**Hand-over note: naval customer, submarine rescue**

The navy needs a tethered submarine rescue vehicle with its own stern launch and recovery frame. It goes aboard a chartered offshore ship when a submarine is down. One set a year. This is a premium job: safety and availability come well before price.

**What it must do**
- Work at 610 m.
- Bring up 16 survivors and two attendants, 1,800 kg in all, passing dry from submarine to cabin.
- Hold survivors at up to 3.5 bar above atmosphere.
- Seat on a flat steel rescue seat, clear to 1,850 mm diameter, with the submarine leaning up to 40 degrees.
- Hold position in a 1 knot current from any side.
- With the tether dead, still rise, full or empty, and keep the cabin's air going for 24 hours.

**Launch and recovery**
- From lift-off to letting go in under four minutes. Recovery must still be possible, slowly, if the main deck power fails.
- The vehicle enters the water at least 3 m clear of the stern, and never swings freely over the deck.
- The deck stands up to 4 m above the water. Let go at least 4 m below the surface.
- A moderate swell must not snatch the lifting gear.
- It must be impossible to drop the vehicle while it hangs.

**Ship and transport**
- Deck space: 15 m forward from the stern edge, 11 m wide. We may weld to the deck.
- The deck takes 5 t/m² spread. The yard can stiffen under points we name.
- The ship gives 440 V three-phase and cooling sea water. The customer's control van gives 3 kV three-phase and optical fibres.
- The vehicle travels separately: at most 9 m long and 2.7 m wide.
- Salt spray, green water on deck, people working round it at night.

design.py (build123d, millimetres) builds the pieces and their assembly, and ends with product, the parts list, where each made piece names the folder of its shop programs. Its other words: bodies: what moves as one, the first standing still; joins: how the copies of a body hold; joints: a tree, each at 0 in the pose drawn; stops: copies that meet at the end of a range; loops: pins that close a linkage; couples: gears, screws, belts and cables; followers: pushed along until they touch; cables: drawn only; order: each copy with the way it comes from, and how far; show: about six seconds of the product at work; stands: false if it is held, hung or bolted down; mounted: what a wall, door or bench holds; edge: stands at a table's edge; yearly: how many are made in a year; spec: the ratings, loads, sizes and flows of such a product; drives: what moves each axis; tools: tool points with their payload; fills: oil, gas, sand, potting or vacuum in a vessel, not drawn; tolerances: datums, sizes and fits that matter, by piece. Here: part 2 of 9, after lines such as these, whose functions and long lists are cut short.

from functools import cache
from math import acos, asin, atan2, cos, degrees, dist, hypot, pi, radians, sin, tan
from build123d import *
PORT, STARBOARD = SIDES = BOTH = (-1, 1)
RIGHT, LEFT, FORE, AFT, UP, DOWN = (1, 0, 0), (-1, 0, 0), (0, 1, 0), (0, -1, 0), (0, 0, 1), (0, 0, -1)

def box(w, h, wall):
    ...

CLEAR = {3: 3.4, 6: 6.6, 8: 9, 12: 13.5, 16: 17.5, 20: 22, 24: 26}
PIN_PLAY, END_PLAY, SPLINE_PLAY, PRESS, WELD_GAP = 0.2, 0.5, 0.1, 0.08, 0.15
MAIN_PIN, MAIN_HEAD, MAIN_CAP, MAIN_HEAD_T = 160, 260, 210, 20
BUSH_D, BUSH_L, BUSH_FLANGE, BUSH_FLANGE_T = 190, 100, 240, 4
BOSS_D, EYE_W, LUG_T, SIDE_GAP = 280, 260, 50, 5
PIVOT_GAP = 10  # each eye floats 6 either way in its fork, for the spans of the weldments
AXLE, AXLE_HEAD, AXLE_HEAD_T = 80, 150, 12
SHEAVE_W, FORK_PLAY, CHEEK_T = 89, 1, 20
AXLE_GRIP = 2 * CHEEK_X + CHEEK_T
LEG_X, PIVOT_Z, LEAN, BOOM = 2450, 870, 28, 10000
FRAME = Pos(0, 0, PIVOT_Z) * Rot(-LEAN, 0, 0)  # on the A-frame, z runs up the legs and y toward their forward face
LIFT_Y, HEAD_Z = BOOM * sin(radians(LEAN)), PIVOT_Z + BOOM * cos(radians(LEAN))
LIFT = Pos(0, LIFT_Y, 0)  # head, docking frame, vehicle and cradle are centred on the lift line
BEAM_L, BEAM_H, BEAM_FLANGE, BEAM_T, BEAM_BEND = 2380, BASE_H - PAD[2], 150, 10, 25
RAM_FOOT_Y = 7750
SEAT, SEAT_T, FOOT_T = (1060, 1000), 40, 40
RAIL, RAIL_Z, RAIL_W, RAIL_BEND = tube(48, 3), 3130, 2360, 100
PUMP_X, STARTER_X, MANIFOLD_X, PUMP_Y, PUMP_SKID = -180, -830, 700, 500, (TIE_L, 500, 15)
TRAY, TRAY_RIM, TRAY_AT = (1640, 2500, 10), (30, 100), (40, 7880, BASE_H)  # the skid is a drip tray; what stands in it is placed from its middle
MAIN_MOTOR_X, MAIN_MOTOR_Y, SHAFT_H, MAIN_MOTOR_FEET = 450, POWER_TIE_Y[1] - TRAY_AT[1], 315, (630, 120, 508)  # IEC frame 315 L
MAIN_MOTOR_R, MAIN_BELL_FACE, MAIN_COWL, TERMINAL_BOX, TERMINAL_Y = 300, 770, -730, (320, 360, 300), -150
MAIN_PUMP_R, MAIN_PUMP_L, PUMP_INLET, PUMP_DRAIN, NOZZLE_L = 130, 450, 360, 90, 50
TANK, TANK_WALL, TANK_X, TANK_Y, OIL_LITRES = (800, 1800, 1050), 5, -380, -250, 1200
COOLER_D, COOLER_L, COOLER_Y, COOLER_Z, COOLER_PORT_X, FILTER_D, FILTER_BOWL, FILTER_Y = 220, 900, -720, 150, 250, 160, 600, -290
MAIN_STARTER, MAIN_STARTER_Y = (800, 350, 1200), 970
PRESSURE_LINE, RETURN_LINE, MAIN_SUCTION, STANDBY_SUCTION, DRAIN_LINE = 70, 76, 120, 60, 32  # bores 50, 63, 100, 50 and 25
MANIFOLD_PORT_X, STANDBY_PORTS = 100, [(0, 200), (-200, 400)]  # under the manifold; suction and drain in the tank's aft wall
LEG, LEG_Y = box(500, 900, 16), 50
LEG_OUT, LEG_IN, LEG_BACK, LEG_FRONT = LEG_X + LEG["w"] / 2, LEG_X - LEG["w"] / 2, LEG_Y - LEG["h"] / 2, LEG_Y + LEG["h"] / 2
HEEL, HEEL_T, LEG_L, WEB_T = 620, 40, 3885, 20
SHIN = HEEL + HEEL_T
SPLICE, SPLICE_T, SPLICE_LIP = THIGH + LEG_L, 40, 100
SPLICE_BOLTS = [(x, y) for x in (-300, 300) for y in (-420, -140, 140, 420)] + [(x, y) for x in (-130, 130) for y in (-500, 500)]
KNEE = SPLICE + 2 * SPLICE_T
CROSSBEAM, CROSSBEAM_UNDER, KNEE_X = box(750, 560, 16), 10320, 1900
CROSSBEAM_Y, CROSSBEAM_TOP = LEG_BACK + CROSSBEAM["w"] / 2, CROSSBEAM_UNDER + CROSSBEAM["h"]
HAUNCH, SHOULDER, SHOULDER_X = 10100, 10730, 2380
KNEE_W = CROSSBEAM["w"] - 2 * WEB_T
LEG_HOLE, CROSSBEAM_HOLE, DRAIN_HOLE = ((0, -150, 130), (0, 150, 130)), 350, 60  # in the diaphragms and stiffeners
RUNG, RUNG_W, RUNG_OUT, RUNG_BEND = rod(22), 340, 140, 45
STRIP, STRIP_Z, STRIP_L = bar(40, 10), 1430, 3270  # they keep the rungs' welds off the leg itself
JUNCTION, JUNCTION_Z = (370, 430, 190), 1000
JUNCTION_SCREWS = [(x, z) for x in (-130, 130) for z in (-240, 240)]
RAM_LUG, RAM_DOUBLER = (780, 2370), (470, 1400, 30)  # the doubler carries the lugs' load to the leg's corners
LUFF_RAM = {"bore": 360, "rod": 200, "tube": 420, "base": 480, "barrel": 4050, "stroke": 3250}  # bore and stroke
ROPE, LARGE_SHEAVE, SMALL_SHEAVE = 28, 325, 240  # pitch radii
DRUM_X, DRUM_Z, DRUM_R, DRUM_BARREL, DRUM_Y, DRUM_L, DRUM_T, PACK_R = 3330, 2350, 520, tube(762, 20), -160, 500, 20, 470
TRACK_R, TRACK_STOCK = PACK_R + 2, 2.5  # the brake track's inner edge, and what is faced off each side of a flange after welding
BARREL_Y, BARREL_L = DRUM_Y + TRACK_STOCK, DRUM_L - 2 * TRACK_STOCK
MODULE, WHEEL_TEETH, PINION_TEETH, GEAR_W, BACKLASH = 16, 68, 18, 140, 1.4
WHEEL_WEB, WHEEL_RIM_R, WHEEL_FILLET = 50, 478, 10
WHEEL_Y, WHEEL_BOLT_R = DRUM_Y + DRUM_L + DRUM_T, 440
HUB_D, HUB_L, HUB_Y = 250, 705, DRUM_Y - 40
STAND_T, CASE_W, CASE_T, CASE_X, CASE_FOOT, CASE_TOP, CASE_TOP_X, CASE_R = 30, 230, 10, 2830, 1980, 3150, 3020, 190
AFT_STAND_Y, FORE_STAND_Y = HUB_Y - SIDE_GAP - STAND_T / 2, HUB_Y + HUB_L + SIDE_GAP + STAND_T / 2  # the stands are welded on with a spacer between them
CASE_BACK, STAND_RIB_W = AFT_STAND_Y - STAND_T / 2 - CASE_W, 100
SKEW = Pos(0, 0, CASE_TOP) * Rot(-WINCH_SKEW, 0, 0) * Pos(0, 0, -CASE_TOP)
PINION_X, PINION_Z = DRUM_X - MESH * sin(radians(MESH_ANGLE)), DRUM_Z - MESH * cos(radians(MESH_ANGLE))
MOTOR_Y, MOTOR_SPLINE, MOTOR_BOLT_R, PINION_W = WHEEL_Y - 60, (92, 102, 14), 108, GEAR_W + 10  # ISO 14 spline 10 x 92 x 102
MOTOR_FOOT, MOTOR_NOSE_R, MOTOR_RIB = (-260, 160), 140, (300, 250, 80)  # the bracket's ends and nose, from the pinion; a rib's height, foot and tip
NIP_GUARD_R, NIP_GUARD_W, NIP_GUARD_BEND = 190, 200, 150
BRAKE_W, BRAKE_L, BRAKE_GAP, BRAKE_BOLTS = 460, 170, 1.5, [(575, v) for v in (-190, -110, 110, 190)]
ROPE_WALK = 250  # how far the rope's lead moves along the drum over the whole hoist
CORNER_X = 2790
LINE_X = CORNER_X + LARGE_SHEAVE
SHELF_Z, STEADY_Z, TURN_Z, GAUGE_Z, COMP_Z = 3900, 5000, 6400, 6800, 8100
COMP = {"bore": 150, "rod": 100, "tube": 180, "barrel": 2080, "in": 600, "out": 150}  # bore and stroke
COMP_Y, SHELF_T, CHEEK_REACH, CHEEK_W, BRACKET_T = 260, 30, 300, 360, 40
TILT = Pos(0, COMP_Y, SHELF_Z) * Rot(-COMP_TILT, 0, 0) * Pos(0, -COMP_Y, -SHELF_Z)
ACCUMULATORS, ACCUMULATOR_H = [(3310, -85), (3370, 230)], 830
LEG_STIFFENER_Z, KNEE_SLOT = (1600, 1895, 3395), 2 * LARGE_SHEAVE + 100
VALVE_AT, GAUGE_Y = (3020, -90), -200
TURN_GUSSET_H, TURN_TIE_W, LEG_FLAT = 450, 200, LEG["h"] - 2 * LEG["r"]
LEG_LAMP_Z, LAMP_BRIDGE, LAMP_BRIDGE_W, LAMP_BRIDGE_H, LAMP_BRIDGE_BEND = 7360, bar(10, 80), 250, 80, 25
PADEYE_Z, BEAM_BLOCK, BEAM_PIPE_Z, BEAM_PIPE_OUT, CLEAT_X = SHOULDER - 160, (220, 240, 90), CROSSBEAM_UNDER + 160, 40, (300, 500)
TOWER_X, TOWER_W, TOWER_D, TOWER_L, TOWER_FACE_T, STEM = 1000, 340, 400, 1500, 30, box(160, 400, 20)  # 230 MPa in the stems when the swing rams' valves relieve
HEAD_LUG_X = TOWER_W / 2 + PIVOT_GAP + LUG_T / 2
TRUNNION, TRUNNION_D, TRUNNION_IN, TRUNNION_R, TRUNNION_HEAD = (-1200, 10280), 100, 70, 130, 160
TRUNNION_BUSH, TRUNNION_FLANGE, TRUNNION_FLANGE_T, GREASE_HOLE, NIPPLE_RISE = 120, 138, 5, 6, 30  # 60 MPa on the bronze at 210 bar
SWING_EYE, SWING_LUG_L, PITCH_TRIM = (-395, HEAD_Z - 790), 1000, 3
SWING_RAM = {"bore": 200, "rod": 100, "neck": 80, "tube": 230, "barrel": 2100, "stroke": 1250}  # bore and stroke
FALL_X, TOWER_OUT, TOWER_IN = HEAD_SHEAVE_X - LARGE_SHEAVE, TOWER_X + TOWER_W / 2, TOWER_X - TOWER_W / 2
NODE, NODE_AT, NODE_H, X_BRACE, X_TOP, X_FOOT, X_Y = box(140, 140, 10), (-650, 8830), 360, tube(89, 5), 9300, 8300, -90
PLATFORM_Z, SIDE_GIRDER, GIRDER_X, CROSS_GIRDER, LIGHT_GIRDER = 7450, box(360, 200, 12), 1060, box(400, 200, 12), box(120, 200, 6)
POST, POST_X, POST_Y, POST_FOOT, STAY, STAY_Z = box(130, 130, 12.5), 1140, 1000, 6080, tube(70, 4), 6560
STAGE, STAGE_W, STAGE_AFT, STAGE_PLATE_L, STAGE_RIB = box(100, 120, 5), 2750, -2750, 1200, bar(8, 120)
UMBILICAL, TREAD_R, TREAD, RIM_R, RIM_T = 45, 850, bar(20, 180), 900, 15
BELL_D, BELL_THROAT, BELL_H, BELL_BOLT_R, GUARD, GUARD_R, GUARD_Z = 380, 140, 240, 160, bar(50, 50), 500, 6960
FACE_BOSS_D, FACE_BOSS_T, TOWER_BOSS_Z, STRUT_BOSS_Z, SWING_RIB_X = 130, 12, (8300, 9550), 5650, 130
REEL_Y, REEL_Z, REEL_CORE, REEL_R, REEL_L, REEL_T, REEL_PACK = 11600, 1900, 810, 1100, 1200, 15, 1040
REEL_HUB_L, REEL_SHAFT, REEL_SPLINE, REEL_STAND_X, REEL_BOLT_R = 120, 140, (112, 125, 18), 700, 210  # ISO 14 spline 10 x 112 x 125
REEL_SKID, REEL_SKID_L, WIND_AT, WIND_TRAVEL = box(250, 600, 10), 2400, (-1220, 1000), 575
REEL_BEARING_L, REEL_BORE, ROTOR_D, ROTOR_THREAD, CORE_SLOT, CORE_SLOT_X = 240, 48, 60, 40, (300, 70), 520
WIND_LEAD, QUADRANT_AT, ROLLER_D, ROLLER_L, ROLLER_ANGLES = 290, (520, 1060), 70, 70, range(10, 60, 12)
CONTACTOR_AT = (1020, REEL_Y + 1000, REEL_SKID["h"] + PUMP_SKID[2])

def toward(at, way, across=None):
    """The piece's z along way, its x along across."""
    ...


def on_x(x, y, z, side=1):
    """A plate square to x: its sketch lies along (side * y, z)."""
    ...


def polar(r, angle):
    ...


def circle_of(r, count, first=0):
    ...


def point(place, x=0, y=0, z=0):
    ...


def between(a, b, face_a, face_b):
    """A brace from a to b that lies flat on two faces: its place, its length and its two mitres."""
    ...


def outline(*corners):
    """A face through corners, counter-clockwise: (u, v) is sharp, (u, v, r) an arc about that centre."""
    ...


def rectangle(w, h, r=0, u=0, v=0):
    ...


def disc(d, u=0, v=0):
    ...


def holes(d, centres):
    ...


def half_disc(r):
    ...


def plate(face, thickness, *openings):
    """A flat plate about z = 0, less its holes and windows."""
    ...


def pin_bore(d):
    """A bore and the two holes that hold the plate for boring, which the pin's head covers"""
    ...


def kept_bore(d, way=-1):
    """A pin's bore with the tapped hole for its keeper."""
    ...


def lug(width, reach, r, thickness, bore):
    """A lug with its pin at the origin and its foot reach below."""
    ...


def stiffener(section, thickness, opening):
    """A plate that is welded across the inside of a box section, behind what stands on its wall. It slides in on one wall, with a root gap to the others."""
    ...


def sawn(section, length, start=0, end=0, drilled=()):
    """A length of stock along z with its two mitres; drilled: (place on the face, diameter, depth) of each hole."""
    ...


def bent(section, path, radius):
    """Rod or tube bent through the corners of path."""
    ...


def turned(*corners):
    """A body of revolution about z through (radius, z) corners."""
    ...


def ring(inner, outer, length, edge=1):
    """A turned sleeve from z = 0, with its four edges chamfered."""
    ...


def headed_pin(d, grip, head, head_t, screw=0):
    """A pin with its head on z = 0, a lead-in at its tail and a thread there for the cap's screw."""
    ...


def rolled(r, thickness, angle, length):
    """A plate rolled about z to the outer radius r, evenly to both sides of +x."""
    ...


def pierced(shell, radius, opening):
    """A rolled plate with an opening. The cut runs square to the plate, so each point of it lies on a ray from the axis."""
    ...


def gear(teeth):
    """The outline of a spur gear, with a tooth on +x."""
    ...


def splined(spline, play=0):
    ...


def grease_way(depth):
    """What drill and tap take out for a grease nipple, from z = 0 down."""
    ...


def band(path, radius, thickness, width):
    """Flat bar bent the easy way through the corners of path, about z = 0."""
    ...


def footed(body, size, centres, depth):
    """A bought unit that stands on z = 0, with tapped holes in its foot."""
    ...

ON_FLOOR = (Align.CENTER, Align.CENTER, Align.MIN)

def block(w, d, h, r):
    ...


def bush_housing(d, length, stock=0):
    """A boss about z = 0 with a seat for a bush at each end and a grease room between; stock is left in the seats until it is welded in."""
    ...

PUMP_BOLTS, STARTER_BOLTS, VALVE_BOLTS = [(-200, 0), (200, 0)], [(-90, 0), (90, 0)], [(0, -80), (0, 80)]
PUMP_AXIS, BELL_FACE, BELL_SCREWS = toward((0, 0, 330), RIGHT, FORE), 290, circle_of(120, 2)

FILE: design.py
@cache
def make_deck_motor():
    """A finned motor along x on a box foot."""
    fins = [corner for k in range(8) for corner in ((170, 60 * k - 330), (170, 60 * k - 295), (150, 60 * k - 295), (150, 60 * k - 270))]
    with BuildPart() as part:
        add(block(560, 300, 200, 20))
        with Locations(PUMP_AXIS):
            add(turned((0, -400), (140, -400), (170, -370), *fins, (90, 150), (90, BELL_FACE - 20), (145, BELL_FACE - 20), (145, BELL_FACE), (0, BELL_FACE)))
            with Locations(*[(u, v, BELL_FACE) for u, v in BELL_SCREWS]):
                Hole(CLEAR[16] / 2, 20)
    return footed(part.part, 16, PUMP_BOLTS, 40)


@cache
def make_deck_pump():
    return footed(turned((0, 0), (145, 0), (160, 20), (170, 120), (110, 190), (0, 190)), 16, BELL_SCREWS, 30)


@cache
def make_pump_starter():
    return footed(block(300, 300, 520, 15), 16, STARTER_BOLTS, 40)


STOP_SCREWS = [(0, -42), (0, 42)]


@cache
def make_stop_plate():
    return plate(rectangle(110, 130, 10), BEAM_T, *holes(6, STOP_SCREWS))


@cache
def make_emergency_stop():
    with BuildPart() as part:
        add(block(68, 100, 4, 6))
        add(block(68, 68, 55, 6))
        with Locations((0, 0, 55)):
            add(turned((0, 0), (13, 0), (13, 18), (20, 20), (20, 30), (12, 36), (0, 36)))
        with Locations(*STOP_SCREWS):
            Hole(CLEAR[6] / 2, 5)
    return part.part


# ======== Power pack: bought piped and wired on its skid


TRAY_FLOOR = Pos(TRAY_AT) * Pos(0, 0, TRAY[2])
MAIN_MOTOR_AT, TANK_AT, MAIN_STARTER_AT = Pos(MAIN_MOTOR_X, MAIN_MOTOR_Y), Pos(TANK_X, TANK_Y), Pos(TANK_X, MAIN_STARTER_Y)
MAIN_AXIS = toward((0, 0, SHAFT_H), AFT, RIGHT)
MAIN_PUMP_AT = MAIN_MOTOR_AT * MAIN_AXIS * Pos(0, 0, MAIN_BELL_FACE)
COOLER_AT, FILTER_AT, LEVEL_SWITCH = (TANK_AT * Pos(u, v, TANK[2]) for u, v in ((0, COOLER_Y), (-COOLER_PORT_X, FILTER_Y), (0, TANK[1] / 2 - 150)))
TANK_OUTLET, TANK_DRAIN = (toward((TANK_X + TANK[0] / 2, MAIN_MOTOR_Y - MAIN_BELL_FACE - along, SHAFT_H + rise), RIGHT) for along, rise in ((PUMP_INLET, 0), (PUMP_DRAIN, 330)))
STANDBY_OUTLET, STANDBY_DRAIN = (TANK_AT * toward((x, -TANK[1] / 2, z), AFT) for x, z in STANDBY_PORTS)


def nozzle(line, root=0):
    """A flanged port for a line, from root under a wall at z = 0."""
    neck, flange = line / 2, line / 2 + 15
    return turned((0, -root), (neck, -root), (neck, NOZZLE_L - 20), (flange, NOZZLE_L - 20), (flange, NOZZLE_L), (0, NOZZLE_L))


def main_motor():
    """A ribbed motor along y on two feet: fan cowl forward, terminal box on top, and the bell housing over its coupling aft."""
    r, shield, (across, foot, apart) = MAIN_MOTOR_R, MAIN_BELL_FACE - 300, MAIN_MOTOR_FEET
    cowl = [(0, MAIN_COWL), (r - 50, MAIN_COWL), (r, MAIN_COWL + 50), (r, -400), (r - 35, -400)]
    bell = [(r - 35, shield - 30), (r, shield - 30), (r, shield + 30), (r - 50, shield + 30), (210, MAIN_BELL_FACE), (0, MAIN_BELL_FACE)]
    with BuildPart() as part:
        with GridLocations(0, apart, 1, 2):
            Box(across, foot, FOOT_T, align=ON_FLOOR)
            Box(380, foot, 150, align=ON_FLOOR)
        with Locations(MAIN_AXIS):
            add(turned(*cowl, *bell))
            with PolarLocations(r - 25, 24, 7.5):
                Box(50, 10, 740)
        with Locations((0, TERMINAL_Y, SHAFT_H + r - 100)):
            add(block(*TERMINAL_BOX, 20))
    return part.part


def main_pump():
    """Its SAE J744 E flange lies on z = 0: inlet at the side, outlet at the end, case drain and regulator on top."""
    r, length = MAIN_PUMP_R, MAIN_PUMP_L
    with BuildPart() as part:
        add(block(290, 290, 35, 30))
        add(turned((0, 0), (r, 0), (r, length - 10), (r - 10, length), (0, length)))
        with Locations(toward((-r, 0, PUMP_INLET), LEFT)):
            add(nozzle(MAIN_SUCTION, 30))
        with Locations((0, 0, length)):
            add(nozzle(PRESSURE_LINE))
        with Locations((0, r + 25, 300)):
            Box(110, 90, 200)
    return part.part


def oil_tank():
    """The baffle and the cocks in its outlets aren't drawn"""
    w, length, h = TANK
    with BuildPart() as part:
        add(block(*TANK, 12))
        with Locations((0, 0, h / 2)):
            Box(*[size - 2 * TANK_WALL for size in TANK], mode=Mode.SUBTRACT)
        with Locations(toward((-w / 2, length / 4, h / 2), LEFT)):
            Cylinder(225, 15, align=ON_FLOOR)  # cleaning cover
        with Locations(toward((-w / 2, 100, 730), LEFT, FORE)):
            add(block(40, 380, 25, 9))  # level gauge
        with Locations((-COOLER_PORT_X, 100, h)):
            add(turned((0, 0), (35, 0), (35, 40), (65, 40), (65, 170), (50, 185), (0, 185)))  # filler and breather
    return part.part


def oil_cooler():
    """A shell along x on two saddles: oil comes in aft and leaves forward, and the ship's sea water goes in and out at the starboard bonnet."""
    r, end = COOLER_D / 2, COOLER_L / 2
    bonnet = [(r, end - 70), (r + 15, end - 70), (r + 15, end - 40), (r, end), (0, end)]
    with BuildPart() as part:
        with GridLocations(TANK[0] - 120, 0, 2, 1):
            Box(50, 140, COOLER_Z, align=ON_FLOOR)
        with Locations(toward((0, 0, COOLER_Z), RIGHT, UP)):
            add(turned(*[(u, -v) for u, v in reversed(bonnet)], *bonnet))
            with Locations(*[(way * r / 2, 0, end) for way in BOTH]):
                add(nozzle(50))
        with Locations(*[toward((-way * COOLER_PORT_X, way * r, COOLER_Z), (0, way, 0)) for way in BOTH]):
            add(nozzle(RETURN_LINE, 20))
    return part.part


def return_filter():
    """Its head stands on the tank's lid, and its bowl ends under the lowest oil level."""
    r, top = FILTER_D / 2, COOLER_Z + 70
    with BuildPart() as part:
        add(turned((0, -FILTER_BOWL), (r, -FILTER_BOWL), (r, 0), (r + 50, 0), (r + 50, 20), (r, 20), (r, top), (r + 8, top), (r + 8, top + 20), (0, top + 20)))
        with Locations(toward((0, -r, COOLER_Z), AFT)):
            add(nozzle(RETURN_LINE, 20))
    return part.part


def main_starter():
    w, depth, h = MAIN_STARTER
    with BuildPart() as part:
        add(block(*MAIN_STARTER, 15))
        with Locations(toward((0, depth / 2, (h + TRAY_RIM[1]) / 2), FORE, RIGHT)):
            add(block(w - 100, h - TRAY_RIM[1] - 100, 15, 15))  # the door
            add(block(30, 120, 55, 9))  # the isolator's handle
    return part.part


@cache
def make_power_pack():
    """The tray's floor is z = 0. Motor and pump stand beside the tank, under its oil level; cooler and filter stand on it."""
    (w, length, floor), (rim, rim_h) = TRAY, TRAY_RIM
    units = [(MAIN_MOTOR_AT, main_motor()), (MAIN_PUMP_AT, main_pump()), (TANK_AT, oil_tank()), (COOLER_AT, oil_cooler()),
             (FILTER_AT, return_filter()), (LEVEL_SWITCH, block(80, 80, 90, 9)), (MAIN_STARTER_AT, main_starter())]
    with BuildPart() as part:
        with Locations((0, 0, -floor)):
            add(block(w, length, floor + rim_h, 15))
        Box(w - 2 * rim, length - 2 * rim, rim_h, align=ON_FLOOR, mode=Mode.SUBTRACT)
        for place, unit in units:
            with Locations(place):
                add(unit)
        for place, line in ((TANK_OUTLET, MAIN_SUCTION), (TANK_DRAIN, DRAIN_LINE), (STANDBY_OUTLET, STANDBY_SUCTION), (STANDBY_DRAIN, DRAIN_LINE)):
            with Locations(place):
                add(nozzle(line))
                Hole(line / 2 - TANK_WALL, NOZZLE_L)
    return part.part


# ======== Umbilical winch


REEL_BOLTS, REEL_SEAT = circle_of(REEL_BOLT_R, 6), 300
REEL_OUT = REEL_STAND_X + STAND_T / 2
WIND_BOLTS = [(0, -60), (0, 60)]


@cache
def make_winch_skid():
    return sawn(REEL_SKID, REEL_SKID_L)


@cache
def make_winch_tie():
    return sawn(REEL_SKID, 2 * REEL_STAND_X - REEL_SKID["w"])


@cache
def make_winch_stand():
    foot = REEL_SKID["h"] - REEL_Z
    face = outline((-800, foot), (800, foot), (300, -500), (-300, -500))
    return plate(face, STAND_T, outline((-350, foot + 200, 60), (350, foot + 200, 60), (0, -750, 100)))


@cache
def make_winch_cheek():
    return plate(outline((-300, -500), (300, -500), (0, 0, 290)), STAND_T, *pin_bore(REEL_SEAT), *holes(20, REEL_BOLTS))


WIND_ARM = box(200, 120, 8)


def wind_arm(side):
    return between((side * REEL_STAND_X, REEL_Y - 1050, REEL_SKID["h"]), (side * REEL_STAND_X, REEL_Y + WIND_AT[0], REEL_Z + WIND_AT[1]), UP, UP)


@cache
def make_level_wind_post():
    return sawn(WIND_ARM, *wind_arm(1)[1:])


@cache
def make_level_wind_seat():
    return plate(rectangle(260, 240, 10), WEB_T, *holes(16, [(95 + u, v) for u, v in WIND_BOLTS]))


def core_slot():
    """The oval through which the umbilical's inner end enters the core, as (angle round it, distance along it)."""
    return [(degrees(u * CORE_SLOT[0] / REEL_CORE), CORE_SLOT_X + v * CORE_SLOT[1]) for u, v in circle_of(0.5, 72)]


@cache
def make_reel_core():
    return pierced(rolled(REEL_CORE, REEL_T, 120, REEL_L), REEL_CORE, core_slot())


@cache
def make_reel_flange():
    windows = [outline((*polar(330, a), 50), (*polar(640, a - 12), 70), (*polar(640, a + 12), 70)) for a in (30, 90, 150)]
    return plate(half_disc(REEL_R), REEL_T, disc(BOSS_D + WELD_GAP), *windows)


def reel_hub_blank():
    return ring(REEL_SPLINE[0] - 4, BOSS_D, REEL_HUB_L)


@cache
def make_reel_hub():
    with BuildPart() as part:
        add(reel_hub_blank())
        extrude(splined(REEL_SPLINE), amount=REEL_HUB_L, mode=Mode.SUBTRACT)
    return part.part


def wound(inner, outer, length, d):
    """The turns of rope or cable that lie on a drum."""
    turns = int(length / d / 2)
    step = length / turns
    return turned((inner, length), (inner, 0), *[corner for k in range(turns) for corner in ((outer - d / 3, k * step), (outer, (k + 0.5) * step))], (outer - d / 3, length))


@cache
def make_umbilical_coil():
    return wound(REEL_CORE, REEL_PACK, REEL_L, UMBILICAL)


def flanged_unit(*body):
    """A unit that bolts to a winch cheek, with a spigot through it and a bore for its shaft."""
    with BuildPart() as part:
        add(turned((REEL_SHAFT / 2 + 0.2, -STAND_T), (REEL_SEAT / 2 - 0.1, -STAND_T), (REEL_SEAT / 2 - 0.1, 0), (250, 0), (250, 30), *body, (0, body[-1][1]), (0, 200), (REEL_SHAFT / 2 + 15.2, 200), (REEL_SHAFT / 2 + 15.2, 150), (REEL_SHAFT / 2 + 0.2, 150)))
        with Locations(*REEL_BOLTS):
            Hole(CLEAR[20] / 2, 31)
    return part.part


@cache
def make_reel_drive_case():
    """Reducer, brake, motor and encoder, in that order."""
    return flanged_unit((175, 30), (175, 330), (150, 350), (150, 470), (120, 480), (120, 740), (45, 750), (45, 830))


SLIP_SCREWS, SHAFT_END = circle_of(135, 4, 45), 199.8


@cache
def make_reel_bearing():
    """It carries the reel's starboard end, and the slip ring on its cover."""
    with BuildPart() as part:
        add(flanged_unit((175, 30), (175, REEL_BEARING_L - 20), (155, REEL_BEARING_L)))
        Hole(ROTOR_D / 2 + 2)
        with Locations(*[(u, v, REEL_BEARING_L) for u, v in SLIP_SCREWS]):
            Hole(6, 26)
    return part.part


@cache
def make_slip_ring_case():
    shank = ROTOR_D / 2 + 0.2
    with BuildPart() as part:
        add(turned((shank, 0), (152, 0), (152, 20), (115, 20), (115, 380), (95, 400), (0, 400), (0, 120), (60.2, 120), (60.2, 60), (shank, 60)))
        with Locations(*SLIP_SCREWS):
            Hole(CLEAR[12] / 2)
    return part.part


@cache
def make_slip_ring_rotor():
    tail = SHAFT_END - ROTOR_THREAD - REEL_BEARING_L
    return turned((0, tail), (ROTOR_D / 2, tail), (ROTOR_D / 2, 60.2), (60, 60.2), (60, 119.8), (0, 119.8))


@cache
def make_contactor_shelf():
    reach = CONTACTOR_AT[0] - REEL_STAND_X
    return plate(outline((-reach, -160), (160, -160), (160, 160), (-reach, 160)), PUMP_SKID[2], *holes(CLEAR[16], STARTER_BOLTS))


@cache
def make_reel_shaft():
    reach = REEL_OUT - REEL_L / 2 + REEL_HUB_L / 2
    with BuildPart() as part:
        with BuildSketch(Plane.XY.offset(-reach)):
            add(splined(REEL_SPLINE, SPLINE_PLAY))
        extrude(amount=REEL_HUB_L + END_PLAY)
        with Locations((0, 0, REEL_HUB_L + END_PLAY - reach)):
            Cylinder(REEL_SHAFT / 2 - 0.02, reach - REEL_HUB_L - END_PLAY + SHAFT_END, align=ON_FLOOR)
        with Locations((0, 0, 150.2)):
            Cylinder(REEL_SHAFT / 2 + 15, 49.6, align=ON_FLOOR)  # its thrust bearing
    return part.part


@cache
def make_reel_stub_shaft():
    with BuildPart() as part:
        add(make_reel_shaft())
        with Locations((0, 0, SHAFT_END)):
            CounterBoreHole(REEL_BORE / 2, ROTOR_D / 2, ROTOR_THREAD)
    return part.part


@cache
def make_level_wind_rail():
    """A screw-driven slide along x on two feet, its motor and encoder at one end."""
    with BuildPart() as part:
        with Locations((0, 0, 90)):
            Box(2 * REEL_STAND_X + 100, 120, 100)
        with GridLocations(2 * REEL_STAND_X + 80, 0, 2, 1):
            Box(180, 180, 20, align=ON_FLOOR)
        with GridLocations(2 * REEL_STAND_X, 0, 2, 1):
            Box(100, 180, 170, align=ON_FLOOR)
        with Locations(toward((REEL_STAND_X + 50, 0, 120), RIGHT)):
            Cylinder(40, 240, align=ON_FLOOR)
        with Locations(*[(s * (REEL_STAND_X + 95), v) for s in SIDES for _, v in WIND_BOLTS]):
            Hole(CLEAR[16] / 2, 21)
    return part.part


@cache
def make_level_wind_carriage():
    """It rides on the rail. Between its cheeks the umbilical runs over one roller, and rises under a quadrant of five."""

    def roller(angle, way):
        return Vector(QUADRANT_AT) + Vector(polar(TREAD_R + way * (UMBILICAL + ROLLER_D + 8) / 2, -90 - angle))

    over, under = [roller(angle, -1) for angle in ROLLER_ANGLES], roller(ROLLER_ANGLES[0], 1)
    with BuildPart() as part:
        with Locations((0, 0, 95)):
            Box(2 * (REEL_STAND_X - 50 - WIND_TRAVEL), 170, 160)
        with Locations(*[on_x(side * (ROLLER_L + WEB_T) / 2, 0, 0) for side in SIDES]):
            add(plate(outline((-85, 170), *[(at.X, at.Y, 50) for at in (under, over[0], over[-1])]), WEB_T))
        with Locations((0, 0, 90)):
            Box(400, 120.4, 100.4, mode=Mode.SUBTRACT)
        with Locations(*[on_x(0, at.X, at.Y) for at in (under, *over)]):
            Cylinder(ROLLER_D / 2, ROLLER_L)
    return part.part


# ======== A-frame


RUNG_PATH = [(-RUNG_W / 2, 0, 0), (-RUNG_W / 2, -RUNG_OUT, 0), (RUNG_W / 2, -RUNG_OUT, 0), (RUNG_W / 2, 0, 0)]
KNEE_EDGE = [(LEG_IN, KNEE), (LEG_OUT, KNEE), (LEG_OUT, SHOULDER), (SHOULDER_X, CROSSBEAM_TOP), (KNEE_X, CROSSBEAM_TOP), (KNEE_X, CROSSBEAM_UNDER), (LEG_IN, HAUNCH)]
KNEE_WALLS = {"outer": (1, 0, 13), "slope": (2, 13, 5), "top": (3, 5, 0), "haunch": (5, 12, 0), "inner": (6, 0, 0)}  # first corner, and what the weld grooves take off each end


def knee_wall(name, side=1):
    """The place and the length of one of the plates that close the knee."""
    first, start, end = KNEE_WALLS[name]
    a, b = (Vector(side * u, CROSSBEAM_Y, v) for u, v in (KNEE_EDGE[first], KNEE_EDGE[(first + 1) % len(KNEE_EDGE)]))
    way = (b - a).normalized()
    inward = Vector(-way.Z, 0, way.X) * side
    length = (b - a).length - start - end
    return FRAME * toward(a + way * (start + length / 2) + inward * WEB_T / 2, inward * side, way), length


@cache
def make_leg_shin():
    taps = [(toward((x, -LEG["h"] / 2, JUNCTION_Z + z - SHIN), AFT), 12, LEG["wall"] + 1) for x, z in JUNCTION_SCREWS]
    return sawn(LEG, LEG_L, drilled=taps)


@cache
def make_leg_thigh():
    return sawn(LEG, LEG_L)


@cache
def make_leg_diaphragm():
    return plate(rectangle(LEG["w"], LEG["h"], LEG["r"]), WEB_T, outline(*LEG_HOLE))


@cache
def make_leg_stiffener():
    """Two back the motor bracket's ribs, and one the toes of the compensator's gussets"""
    return stiffener(LEG, WEB_T, outline(*LEG_HOLE))


@cache
def make_heel_plate():
    return plate(rectangle(LEG["w"] + 30, LEG["h"] + 30, 30), HEEL_T, disc(80))


@cache
def make_heel_cheek():
    return plate(outline((0, 0, 220), (LEG_FRONT, HEEL), (LEG_BACK, HEEL)), LUG_T, disc(BOSS_D + WELD_GAP))


@cache
def make_heel_rib():
    return plate(outline((0, -330), (LEG["w"] / 2 - EYE_W / 2 + 10, -40), (LEG["w"] / 2 - EYE_W / 2 + 10, 0), (0, 0)), WEB_T)


@cache
def make_ram_doubler():
    """One lies under the ram's lugs. A second carries the leg's outer wall on past its corner, under the fore winch stand"""
    return plate(rectangle(*RAM_DOUBLER[:2], 40), RAM_DOUBLER[2])


@cache
def make_ram_lug():
    foot = LEG_FRONT + RAM_DOUBLER[2] - RAM_LUG[0]
    return plate(outline((foot, -600), (0, 0, 180), (foot, 640)), LUG_T, *kept_bore(MAIN_PIN))

@cache
def make_splice_flange():
    return plate(rectangle(LEG["w"] + 2 * SPLICE_LIP, LEG["h"] + 2 * SPLICE_LIP, 30), SPLICE_T, outline((0, -150, 130), (0, 50, 130)), *holes(CLEAR[24], SPLICE_BOLTS))


@cache
def make_ladder_strip():
    return sawn(STRIP, STRIP_L)


@cache
def make_rung():
    return bent(RUNG, RUNG_PATH, RUNG_BEND)


@cache
def make_knee_face():
    return plate(outline(*[(u - LEG_X, v - KNEE) for u, v in KNEE_EDGE]), WEB_T)


@cache
def make_knee_outer_wall():
    place, length = knee_wall("outer")
    slot = BOOM - LARGE_SHEAVE - KNEE - length / 2
    return plate(rectangle(length, KNEE_W), WEB_T, rectangle(KNEE_SLOT, SHEAVE_W + 2 * FORK_PLAY, 15, slot, -CROSSBEAM_Y))


@cache
def make_knee_inner_wall():
    place, length = knee_wall("inner")
    return plate(rectangle(length, KNEE_W), WEB_T, disc(100, HAUNCH - BOOM - length / 2, -CROSSBEAM_Y))


@cache
def make_knee_stiffener():
    """One at each end of the sheave's slot takes the rope's pull from the corner cheeks"""
    return plate(rectangle(LEG["w"] - 2 * WEB_T, KNEE_W), WEB_T, disc(DRAIN_HOLE))


@cache
def make_knee_slope():
    return plate(rectangle(knee_wall("slope")[1], KNEE_W), WEB_T)


@cache
def make_knee_top():
    return plate(rectangle(knee_wall("top")[1], KNEE_W), WEB_T)


@cache
def make_knee_haunch():
    return plate(rectangle(knee_wall("haunch")[1], KNEE_W), WEB_T)


BEAM_BLOCK_SCREWS = [(-70, -70), (70, -70)]


@cache
def make_crossbeam():
    half, height = KNEE_X - WEB_T, BEAM_PIPE_Z - CROSSBEAM_UNDER - CROSSBEAM["h"] / 2
    return sawn(CROSSBEAM, 2 * half, drilled=[(toward((-CROSSBEAM["w"] / 2, height + v, half + u), LEFT), 12, CROSSBEAM["wall"] + 1) for u, v in BEAM_BLOCK_SCREWS])


@cache
def make_beam_manifold():
    """It joins the two swing rams, so that they share the load."""
    with BuildPart() as part:
        add(block(*BEAM_BLOCK, 9))
        with Locations(*[(u, v, BEAM_BLOCK[2]) for u, v in BEAM_BLOCK_SCREWS]):
            CounterBoreHole(CLEAR[12] / 2, 10, BEAM_BLOCK[2] - 25)
    return part.part


@cache
def make_pipe_cleat():
    return plate(outline((0, -50), (BEAM_PIPE_OUT, 0, 30), (0, 50)), FACE_BOSS_T, disc(28, BEAM_PIPE_OUT))


@cache
def make_padeye():
    return plate(outline((0, -130), (100, 0, 65), (0, 130)), STAND_T, disc(60, 100))


LAMP_BRIDGE_PATH = [(-LAMP_BRIDGE_W / 2, 0), (-LAMP_BRIDGE_W / 2, -LAMP_BRIDGE_H), (LAMP_BRIDGE_W / 2, -LAMP_BRIDGE_H), (LAMP_BRIDGE_W / 2, 0)]


@cache
def make_lamp_bridge():
    """It carries the port leg's lamp over the hoses."""
    with BuildPart() as part:
        add(band(LAMP_BRIDGE_PATH, LAMP_BRIDGE_BEND, LAMP_BRIDGE["w"], LAMP_BRIDGE["h"]))
        with Locations(toward((0, -LAMP_BRIDGE_H, 0), AFT)):
            Hole(CLEAR[12] / 2)
    return part.part


@cache
def make_crossbeam_diaphragm():
    return plate(rectangle(CROSSBEAM["w"], CROSSBEAM["h"]), WEB_T, disc(CROSSBEAM_HOLE))


@cache
def make_crossbeam_stiffener():
    """One stands in line with each trunnion arm and head lug, and takes the swing ram's moment into all four walls"""
    return stiffener(CROSSBEAM, LUG_T, disc(CROSSBEAM_HOLE))


@cache
def make_corner_cheek():
    return lug(760, CORNER_X - LEG_OUT, 85, CHEEK_T, AXLE)


@cache
def make_head_lug():
    top = CROSSBEAM_UNDER - BOOM
    return plate(outline((0, 0, 170), (LEG_BACK + CROSSBEAM["w"] - 40, top), (LEG_BACK + 40, top)), LUG_T, *kept_bore(MAIN_PIN, 1))


TRUNNION_NIPPLE = Rot(0, 0, -NIPPLE_RISE) * toward((-TRUNNION_R, 0, 0), LEFT)


@cache
def make_trunnion_arm():
    reach = LEG_BACK - TRUNNION[0]
    with BuildPart() as part:
        add(plate(outline((0, 0, TRUNNION_R), (reach, CROSSBEAM_UNDER + 40 - TRUNNION[1]), (reach, CROSSBEAM_TOP - 40 - TRUNNION[1])), LUG_T, *pin_bore(TRUNNION_BUSH)))
        with Locations(TRUNNION_NIPPLE):
            add(grease_way(TRUNNION_R - TRUNNION_D / 2), mode=Mode.SUBTRACT)
    return part.part


def trunnion_bush_blank():
    bore, seat, flange = TRUNNION_D / 2, (TRUNNION_BUSH + PRESS) / 2, TRUNNION_FLANGE / 2
    return turned((bore + 1, -LUG_T), (seat - 1, -LUG_T), (seat, 1 - LUG_T), (seat, 0), (flange, 0), (flange, TRUNNION_FLANGE_T), (bore + 1, TRUNNION_FLANGE_T), (bore, TRUNNION_FLANGE_T - 1), (bore, 1 - LUG_T))


@cache
def make_trunnion_bush():
    """It is pressed in with its hole on the arm's grease way; its flange takes the ram's side thrust."""
    with BuildPart() as part:
        add(trunnion_bush_blank())
        with Locations(toward((-TRUNNION_R, 0, -LUG_T / 2), LEFT)):
            Hole(GREASE_HOLE / 2, TRUNNION_R)
    return part.part


TOP_PIPE_PATH = [(-750, 0, 0), (-750, 0, 180), (750, 0, 180), (750, 0, 0)]
LAMP_X, LAMP_BOLTS = (-420, -200), [(0, 0)]


@cache
def make_lamp_deck():
    return plate(rectangle(1600, 420, 20), BEAM_T)


@cache
def make_beam_rail():
    return bent(RAIL, TOP_PIPE_PATH, RAIL_BEND)


@cache
def make_lamp_bracket():
    return plate(outline((-70, -260), (70, -260), (0, 0, 60)), BEAM_T, disc(CLEAR[12]))


@cache
def make_lamp():
    return footed(turned((0, 0), (40, 0), (45, 50), (70, 110), (70, 150), (60, 150), (60, 144), (0, 140)), 12, LAMP_BOLTS, 30)


@cache
def make_junction_box():
    with BuildPart() as part:
        add(block(*JUNCTION, 12))
        with Locations((0, 0, JUNCTION[2] - 30)):
            add(block(JUNCTION[0] + 12, JUNCTION[1] + 12, 36, 18))  # the lid
        with Locations((0, 80 - JUNCTION[1] / 2, JUNCTION[2] + 6)):
            add(block(110, 28, 14, 9))  # its catch
        with Locations(*JUNCTION_SCREWS):
            Box(50, 60, 8, align=ON_FLOOR)
            Hole(CLEAR[12] / 2, 9)
    return part.part


# ======== Rams, bought with their valves and stroke transducers


LUFF_EYE, RAM_EYE_W = point(FRAME, 0, *RAM_LUG), EYE_W + 2 * (PIVOT_GAP - FORK_PLAY)
LUFF_CLOSED = dist((0, RAM_FOOT_Y, PIVOT_Z), LUFF_EYE)
SWING_PIVOT = point(FRAME, 0, *TRUNNION)
SWING_OPEN = dist(SWING_PIVOT, point(LIFT, 0, *SWING_EYE))


def luff_ram(side):
    return toward((side * LEG_X, RAM_FOOT_Y, PIVOT_Z), Vector(LUFF_EYE) - Vector(0, RAM_FOOT_Y, PIVOT_Z), RIGHT)


def swing_ram(side):
    return Pos(side * TOWER_X, 0, 0) * toward(SWING_PIVOT, Vector(point(LIFT, 0, *SWING_EYE)) - Vector(SWING_PIVOT), RIGHT)


def eye(z, d, width, bore, neck):
    """A ram's eye about x at z, with a neck toward the ram."""
    with BuildPart() as part:
        with BuildSketch(Plane.YZ.offset(-width / 2)):
            with Locations((0, z)):
                Circle(d / 2)
                Circle(bore / 2, mode=Mode.SUBTRACT)
            with Locations((0, z + neck * 0.7)):
                Rectangle(d * 0.7, abs(neck) * 0.6)
        extrude(amount=width)
    return part.part


@cache
def make_luff_ram_barrel():
    bore, shank, skin, base, end = LUFF_RAM["bore"] / 2, LUFF_RAM["rod"] / 2 + 0.1, LUFF_RAM["tube"] / 2, LUFF_RAM["base"], LUFF_RAM["barrel"]
    gland = base + 150 + LUFF_RAM["stroke"]
    with BuildPart() as part:
        add(turned((0, 320), (skin - 40, 320), (skin, 360), (skin, end - 260), (skin + 25, end - 260), (skin + 25, end), (shank, end), (shank, gland), (bore, gland), (bore, base), (0, base)))
        add(eye(0, 340, RAM_EYE_W, MAIN_PIN, 330))
        with Locations((0, skin + 40, 650)):
            Box(200, 140, 260)  # counterbalance valves
    return part.part


@cache
def make_luff_ram_rod():
    piston, shank, tail = LUFF_RAM["bore"] / 2 - 0.1, LUFF_RAM["rod"] / 2, LUFF_RAM["base"] + 20
    with BuildPart() as part:
        add(turned((0, tail), (piston, tail), (piston, tail + 150), (shank, tail + 150), (shank, LUFF_CLOSED - 200), (0, LUFF_CLOSED - 200)))
        add(eye(LUFF_CLOSED, 340, RAM_EYE_W, MAIN_PIN, -260))
    return part.part


COLLAR_W = TOWER_W + 2 * BUSH_FLANGE_T


@cache
def make_swing_ram_barrel():
    bore, shank, skin, top = SWING_RAM["bore"] / 2, SWING_RAM["rod"] / 2 + 0.1, SWING_RAM["tube"] / 2, -SWING_RAM["barrel"]
    floor = -60 - 100 - SWING_RAM["stroke"]
    with BuildPart() as part:
        with BuildSketch(Plane.XY.offset(-70)):
            RectangleRounded(COLLAR_W, 260, 40)
        extrude(amount=140)
        add(turned((0, top), (skin - 20, top), (skin, top + 20), (skin, 110), (0, 110)))
        add(turned((0, floor), (bore, floor), (bore, -60), (shank, -60), (shank, 110), (0, 110)), mode=Mode.SUBTRACT)
        for side in SIDES:
            with Locations(toward((side * COLLAR_W / 2, 0, 0), (side, 0, 0))):
                Hole(TRUNNION_D / 2, TRUNNION_IN)
                Hole(8, TRUNNION_IN + 40)
    return part.part


@cache
def make_swing_ram_rod():
    piston, shank, face = SWING_RAM["bore"] / 2 - 0.1, SWING_RAM["rod"] / 2, -60 - 70
    neck, tip = SWING_RAM["neck"] / 2, SWING_OPEN - 100  # it is turned down to pass between the swing lugs
    with BuildPart() as part:
        add(turned((0, face - 100), (piston, face - 100), (piston, face), (shank, face), (shank, tip - 100), (neck, tip - 70), (neck, tip), (0, tip)))
        add(eye(SWING_OPEN, 170, SHEAVE_W, AXLE, -130))
    return part.part


TRUNNION_L = HEAD_LUG_X + LUG_T / 2 + FORK_PLAY - COLLAR_W / 2 + TRUNNION_IN


@cache
def make_trunnion_pin():
    r, bore, head = (TRUNNION_D - PIN_PLAY) / 2, CLEAR[16] / 2, TRUNNION_HEAD / 2
    return turned((bore, -TRUNNION_L), (r - 2, -TRUNNION_L), (r, 2 - TRUNNION_L), (r, 0), (head, 0), (head, AXLE_HEAD_T - 2), (head - 2, AXLE_HEAD_T), (bore, AXLE_HEAD_T))


# ======== Lift winches; their plates are drawn about the drum's axis


CASE_EDGE = [(CASE_X - DRUM_X, CASE_FOOT - DRUM_Z), (0, 0, CASE_R), (CASE_TOP_X - DRUM_X, CASE_TOP - 100 - DRUM_Z, 100), (CASE_X - DRUM_X, CASE_TOP - DRUM_Z)]
STAND_EDGE, FORE_STAND_EDGE = ([(foot - DRUM_X, CASE_FOOT - DRUM_Z), *CASE_EDGE, (foot - DRUM_X, CASE_TOP - DRUM_Z)] for foot in (LEG_OUT, LEG_OUT + RAM_DOUBLER[2]))
AXLE_SCREWS, DRUM_AXLE_HEAD = [(0, -105), (0, 105)], 250
MOTOR_BOLTS, MOTOR_SEAT, WHEEL_BORE = circle_of(MOTOR_BOLT_R, 12, 15), 160.5, HUB_D + 0.2
WHEEL_BOLTS, WHEEL_WINDOWS, WHEEL_WINDOW_D = circle_of(WHEEL_BOLT_R, 8), circle_of(280, 4, 45), 170


@cache
def make_aft_winch_stand():
    return plate(outline(*STAND_EDGE), STAND_T, *pin_bore(MAIN_PIN), *holes(CLEAR[20], [(-u, v) for u, v in BRAKE_BOLTS]))


@cache
def make_fore_winch_stand():
    return plate(outline(*FORE_STAND_EDGE), STAND_T, *pin_bore(MAIN_PIN), *holes(16, AXLE_SCREWS))


@cache
def make_stand_rim():
    """The stand's flange: a band that runs round three of its sides."""
    return band(RIM_PATH, RIM_BEND, CASE_T, CASE_W)


@cache
def make_stand_face():
    with BuildPart() as part:
        with BuildSketch(Plane.XY.offset(-CASE_T / 2)):
            with BuildLine():
                FilletPolyline(*RIM_PATH, radius=RIM_BEND)
                Line(RIM_PATH[-1], RIM_PATH[0])
            make_face()
            with BuildLine():
                FilletPolyline(*RIM_PATH, radius=RIM_BEND)
            trace(line_width=CASE_T + WELD_GAP, mode=Mode.SUBTRACT)
        extrude(amount=CASE_T)
    return part.part


RIM_PATH, RIM_BEND = [(CASE_X + 1.5 - DRUM_X, CASE_FOOT + 15 - DRUM_Z), (210, -150), (CASE_TOP_X + 40 - DRUM_X, CASE_TOP - 15 - DRUM_Z), (CASE_X - DRUM_X, CASE_TOP - 15 - DRUM_Z)], 120


@cache
def make_stand_back():
    return plate(rectangle(CASE_W, CASE_TOP - CASE_FOOT), WEB_T)


@cache
def make_stand_rib():
    return plate(rectangle(CASE_X - WEB_T - LEG_OUT, STAND_RIB_W), WEB_T)


@cache
def make_motor_bracket():
    reach, (tail, flank) = LEG_OUT - PINION_X, MOTOR_FOOT
    return plate(outline((reach, tail), (0, -flank), (0, 0, MOTOR_NOSE_R), (0, flank), (reach, flank)), STAND_T, *pin_bore(MOTOR_SEAT), *holes(CLEAR[16], MOTOR_BOLTS))


@cache
def make_motor_rib():
    """Two flank the drive and keep the bracket square to the leg, and so the pinion's teeth in line with the wheel's"""
    height, length, tip = MOTOR_RIB
    return plate(outline((0, 0), (0, -length), (WEB_T, -length), (height, -tip), (height, 0)), WEB_T)


NIP_GUARD_PATH = [(LEG_OUT + CASE_T / 2 - PINION_X, 140), (LEG_OUT + CASE_T / 2 - PINION_X, -NIP_GUARD_R), (NIP_GUARD_R, -NIP_GUARD_R), (NIP_GUARD_R, 45)]


@cache
def make_gear_guard():
    """It keeps a hand from below out of the mesh."""
    return band(NIP_GUARD_PATH, NIP_GUARD_BEND, CASE_T, NIP_GUARD_W)


def drum_axle_blank():
    return headed_pin(MAIN_PIN, FORE_STAND_Y - AFT_STAND_Y + STAND_T, DRUM_AXLE_HEAD, MAIN_HEAD_T)


@cache
def make_drum_axle():
    """Grease goes down its axis, and out into the room between the hub's bushes."""
    outlet = STAND_T + SIDE_GAP + BUSH_L + 6
    with BuildPart() as part:
        add(drum_axle_blank())
        with Locations(*AXLE_SCREWS):
            Hole(CLEAR[16] / 2, MAIN_HEAD_T + 1)
        with Locations((0, 0, MAIN_HEAD_T)):
            add(grease_way(MAIN_HEAD_T + outlet + 6), mode=Mode.SUBTRACT)
        with Locations(toward((0, 0, -outlet), RIGHT)):
            Cylinder(4, MAIN_PIN / 2, align=ON_FLOOR, mode=Mode.SUBTRACT)
    return part.part


@cache
def make_drum_hub():
    return bush_housing(HUB_D, HUB_L)


@cache
def make_drum_barrel():
    return sawn(DRUM_BARREL, BARREL_L)


def drum_flange_blank():
    bore, face = (HUB_D + WELD_GAP) / 2, DRUM_T / 2
    with BuildPart() as part:
        add(turned((bore, -face - TRACK_STOCK), (TRACK_R - TRACK_STOCK, -face - TRACK_STOCK), (TRACK_R, -face), (DRUM_R, -face), (DRUM_R, face), (bore, face)))
        with Locations(polar(420, 22.5)):
            Hole(20)  # for the rope's inner end
    return part.part


@cache
def make_drum_flange():
    """Its outer face, toward +z, and the rim of its inner face are turned true to the hub after welding; the brake's track on each is masked from paint."""
    with BuildPart() as part:
        add(drum_flange_blank())
        with Locations(*WHEEL_BOLTS):
            Hole(10)
    return part.part


@cache
def make_drum_wheel():
    """A toothed rim on a web that lies against the drum's flange at z = 0; the bolts' heads stand inside the rim."""
    with BuildPart() as part:
        Cylinder(MODULE * (WHEEL_TEETH + 3) / 2, GEAR_W, align=ON_FLOOR)
        with Locations((0, 0, WHEEL_WEB)):
            Cylinder(WHEEL_RIM_R, GEAR_W, align=ON_FLOOR, mode=Mode.SUBTRACT)
        fillet(part.edges().filter_by_position(Axis.Z, WHEEL_WEB - 1, WHEEL_WEB + 1), WHEEL_FILLET)
        Hole(WHEEL_BORE / 2)
        with Locations(*WHEEL_WINDOWS):
            Hole(WHEEL_WINDOW_D / 2)
        with Locations(*WHEEL_BOLTS):
            Hole(CLEAR[20] / 2)
        extrude(gear(WHEEL_TEETH), amount=GEAR_W, mode=Mode.INTERSECT)
    return part.part


@cache
def make_winch_pinion():
    return plate(gear(PINION_TEETH), PINION_W, splined(MOTOR_SPLINE))


@cache
def make_rope_coil():
    return wound(DRUM_BARREL["d"] / 2, PACK_R, BARREL_L, ROPE)


@cache
def make_drum_brake():
    """A caliper on the rim of the drum's aft flange: it holds the load if a gear, spline or the motor's brake fails."""
    flange, back = DRUM_Y - DRUM_T - AFT_STAND_Y - STAND_T / 2, DRUM_X - LEG_OUT - SIDE_GAP
    with BuildPart() as part:
        with BuildSketch():
            add(outline((400, -BRAKE_W / 2), (back, -BRAKE_W / 2), (back, BRAKE_W / 2), (400, BRAKE_W / 2)))
            Circle(PACK_R + 8, mode=Mode.SUBTRACT)
        extrude(amount=BRAKE_L)
        with Locations((0, 0, flange - BRAKE_GAP)):
            Cylinder(DRUM_R + 6, DRUM_T + 2 * BRAKE_GAP, align=ON_FLOOR, mode=Mode.SUBTRACT)
        with Locations(*[(back - 70, way * BRAKE_W / 4, BRAKE_L) for way in BOTH]):
            Cylinder(62, 50, align=ON_FLOOR)  # spring packs
    return footed(part.part, 20, BRAKE_BOLTS, 48)


PINION_SEAT = WHEEL_Y + (GEAR_W - PINION_W) / 2 - MOTOR_Y  # from the drive's flange
MOTOR_SHAFT = 120


@cache
def make_winch_drive_case():
    """From the flange back: planetary reducer, disc brake, piston motor, and the load-holding valve."""
    room = MOTOR_SHAFT / 2 + 0.2
    with BuildPart() as part:
        add(turned((room, STAND_T), (80, STAND_T), (80, 0), (130, 0), (130, -260), (115, -270), (115, -390), (130, -395), (130, -560), (100, -600), (0, -600), (0, -150), (room, -150)))
        with Locations((0, 0, -640)):
            Box(150, 120, 90)
        with Locations(*MOTOR_BOLTS):
            Hole(8, 35)
    return part.part


@cache
def make_winch_drive_shaft():
    with BuildPart() as part:
        with Locations((0, 0, -149.5)):
            Cylinder(MOTOR_SHAFT / 2, PINION_SEAT + 149.5, align=ON_FLOOR)
        with BuildSketch(Plane.XY.offset(PINION_SEAT)):
            add(splined(MOTOR_SPLINE, SPLINE_PLAY))
        extrude(amount=PINION_W - 1)
        with Locations((0, 0, PINION_SEAT + PINION_W - 1)):
            Hole(8, 40)
    return part.part


# ======== Rope compensators; their shelves are drawn from the leg's outer face


COMP_U = LINE_X - LEG_OUT
COMP_BOLTS, COMP_GUSSET_Y = circle_of(65, 2, 90), (COMP_Y - 155, COMP_Y + 155)
GAUGE_BOLTS = [(0, -80), (0, 80)]
COMP_FOOT = SHELF_Z + SHELF_T / 2
COMP_ROD_END = COMP_Z - CHEEK_REACH - SHELF_T - COMP_FOOT


def rope_lead(walked=0):
    """Where the rope leaves the drum."""
    return point(TILT.inverse() * SKEW, DRUM_X - PACK_R - ROPE / 2, DRUM_Y + DRUM_L - ROPE - walked, DRUM_Z)


def winch_line(z, walked=0):
    """Where the rope from the drum to the compensator's sheave passes z."""
    x, y, start = rope_lead(walked)
    share = (z - start) / (COMP_Z - start)
    return x + (LINE_X - x) * share, y + (COMP_Y + SMALL_SHEAVE - y) * share


def rope_slot(z):
    return outline(*[(x - LEG_OUT, y, 40) for x, y in (winch_line(z), winch_line(z, ROPE_WALK))])


@cache
def make_compensator_shelf():
    bolts = [*holes(CLEAR[16], [(COMP_U + u, COMP_Y + v) for u, v in COMP_BOLTS]), *holes(CLEAR[24], [(x - LEG_OUT, y) for x, y in ACCUMULATORS]), *holes(CLEAR[16], [(VALVE_AT[0] - LEG_OUT + u, VALVE_AT[1] + v) for u, v in VALVE_BOLTS])]
    face = outline((0, -240), *[(x - LEG_OUT, y, 155) for x, y in ACCUMULATORS], (COMP_U + 90, 450), (0, 450))
    return plate(face, SHELF_T, rope_slot(SHELF_Z), *bolts)


@cache
def make_compensator_steady():
    return plate(outline((0, -100), (COMP_U, COMP_Y, 150), (270, 440, 60), (0, 400)), WEB_T, disc(COMP["tube"] + 1, COMP_U, COMP_Y), rope_slot(STEADY_Z))


@cache
def make_accumulator_rack():
    return plate(rectangle(450, STEADY_Z - COMP_FOOT, 0, 225, (STEADY_Z - COMP_FOOT) / 2), BEAM_T, rectangle(300, 420, 80, 225, 300), rectangle(300, 330, 40, 225, 830))


TURN_REACH, TURN_UNDER = COMP_U + AXLE_GRIP / 2 + 15, TURN_Z - CHEEK_REACH - BRACKET_T


@cache
def make_shelf_gusset():
    return plate(outline((0, -TURN_GUSSET_H), (TURN_TIE_W, -TURN_GUSSET_H), (TURN_REACH, -30), (TURN_REACH, 0), (0, 0)), WEB_T)


@cache
def make_compensator_gusset():
    return plate(outline((0, -500), (COMP_U + COMP["tube"] / 2, -30), (COMP_U + COMP["tube"] / 2, 0), (0, 0)), WEB_T)


def leg_spreader(*beyond):
    """A plate on edge across the leg's whole outer wall, which takes a pull to the leg's corners."""
    half = CHEEK_W / 2 + 15
    sides = [[(0, LEG_Y + way * LEG_FLAT / 2), (60, LEG_Y + way * LEG_FLAT / 2), *[(u, way * half) for u in (TURN_TIE_W, *beyond)]] for way in BOTH]
    return outline(*sides[0], *reversed(sides[1]))


@cache
def make_turn_bracket():
    return plate(leg_spreader(TURN_REACH), BRACKET_T)


@cache
def make_turn_bracket_tie():
    return plate(leg_spreader(), STAND_T)


@cache
def make_gauge_bracket():
    face = outline((0, GAUGE_Y - 150), (COMP_U, GAUGE_Y, 125), (0, GAUGE_Y + 150))
    return plate(face, WEB_T, disc(90, COMP_U, GAUGE_Y), *holes(CLEAR[12], [(COMP_U + u, GAUGE_Y + v) for u, v in GAUGE_BOLTS]))


@cache
def make_line_tensiometer():
    return footed(turned((45, 0), (120, 0), (120, 150), (75, 170), (75, 270), (120, 290), (120, 420), (80, 460), (45, 460)), 12, GAUGE_BOLTS, 30)


@cache
def make_compensator_barrel():
    bore, shank, skin, end = COMP["bore"] / 2, COMP["rod"] / 2 + 0.1, COMP["tube"] / 2, COMP["barrel"]
    floor = end - 200 - 100 - COMP["in"] - COMP["out"]
    return footed(turned((0, 0), (skin, 0), (skin, end - 220), (skin + 18, end - 220), (skin + 18, end), (shank, end), (shank, end - 200), (bore, end - 200), (bore, floor), (0, floor)), 16, COMP_BOLTS, 40)


@cache
def make_compensator_rod():
    piston, shank, face = COMP["bore"] / 2 - 0.1, COMP["rod"] / 2, COMP["barrel"] - 200 - COMP["out"]
    return turned((0, face - 100), (piston, face - 100), (piston, face), (shank, face), (shank, COMP_ROD_END), (12, COMP_ROD_END), (12, COMP_ROD_END - 60), (0, COMP_ROD_END - 60))


@cache
def make_crosshead():
    return plate(rectangle(AXLE_GRIP + 30, CHEEK_W + 30, 10), SHELF_T, disc(CLEAR[24]))


@cache
def make_accumulator():
    with BuildPart() as part:
        add(turned((0, 0), (125, 0), (125, 60), (110, 70), (110, 640), (125, 650), (125, 720), (40, 740), (40, ACCUMULATOR_H), (0, ACCUMULATOR_H)))
    return footed(part.part, 24, [(0, 0)], 55)


@cache
def make_valve_block():
    with BuildPart() as part:
        add(block(360, 260, 260, 15))
        with GridLocations(110, 0, 3, 1):
            Cylinder(35, 380, align=ON_FLOOR)  # solenoids
    return footed(part.part, 16, VALVE_BOLTS, 40)


# ======== Head


def x_brace(side, z):
    rise = 95 if z > NODE_AT[1] else -95
    return between((side * NODE["w"] / 2, NODE_AT[0], NODE_AT[1] + rise), (side * TOWER_IN, X_Y, z), RIGHT, RIGHT)


def post_stay(side, way):
    return between((side * POST_X, way * (POST_Y - POST["h"] / 2), STAY_Z), (side * POST_X, way * 400, GIRDER_UNDER), FORE, UP)


def stage_stay(side):
    return between((side * POST_X, -POST_Y - POST["h"] / 2, STAY_Z), (side * POST_X, STAGE_AFT + 600, PLATFORM_Z), FORE, UP)


GIRDER_UNDER, GIRDER_IN = PLATFORM_Z - SIDE_GIRDER["h"], GIRDER_X - SIDE_GIRDER["w"] / 2
GIRDER_L, STAGE_L = 2 * POST_Y + 200, -STAGE_AFT - POST_Y
TOWER_FOOT = HEAD_Z - TOWER_L
BELL_BOLTS = circle_of(BELL_BOLT_R, 4, 45)
HEAD_SHEAVE_Z = HEAD_Z - LARGE_SHEAVE
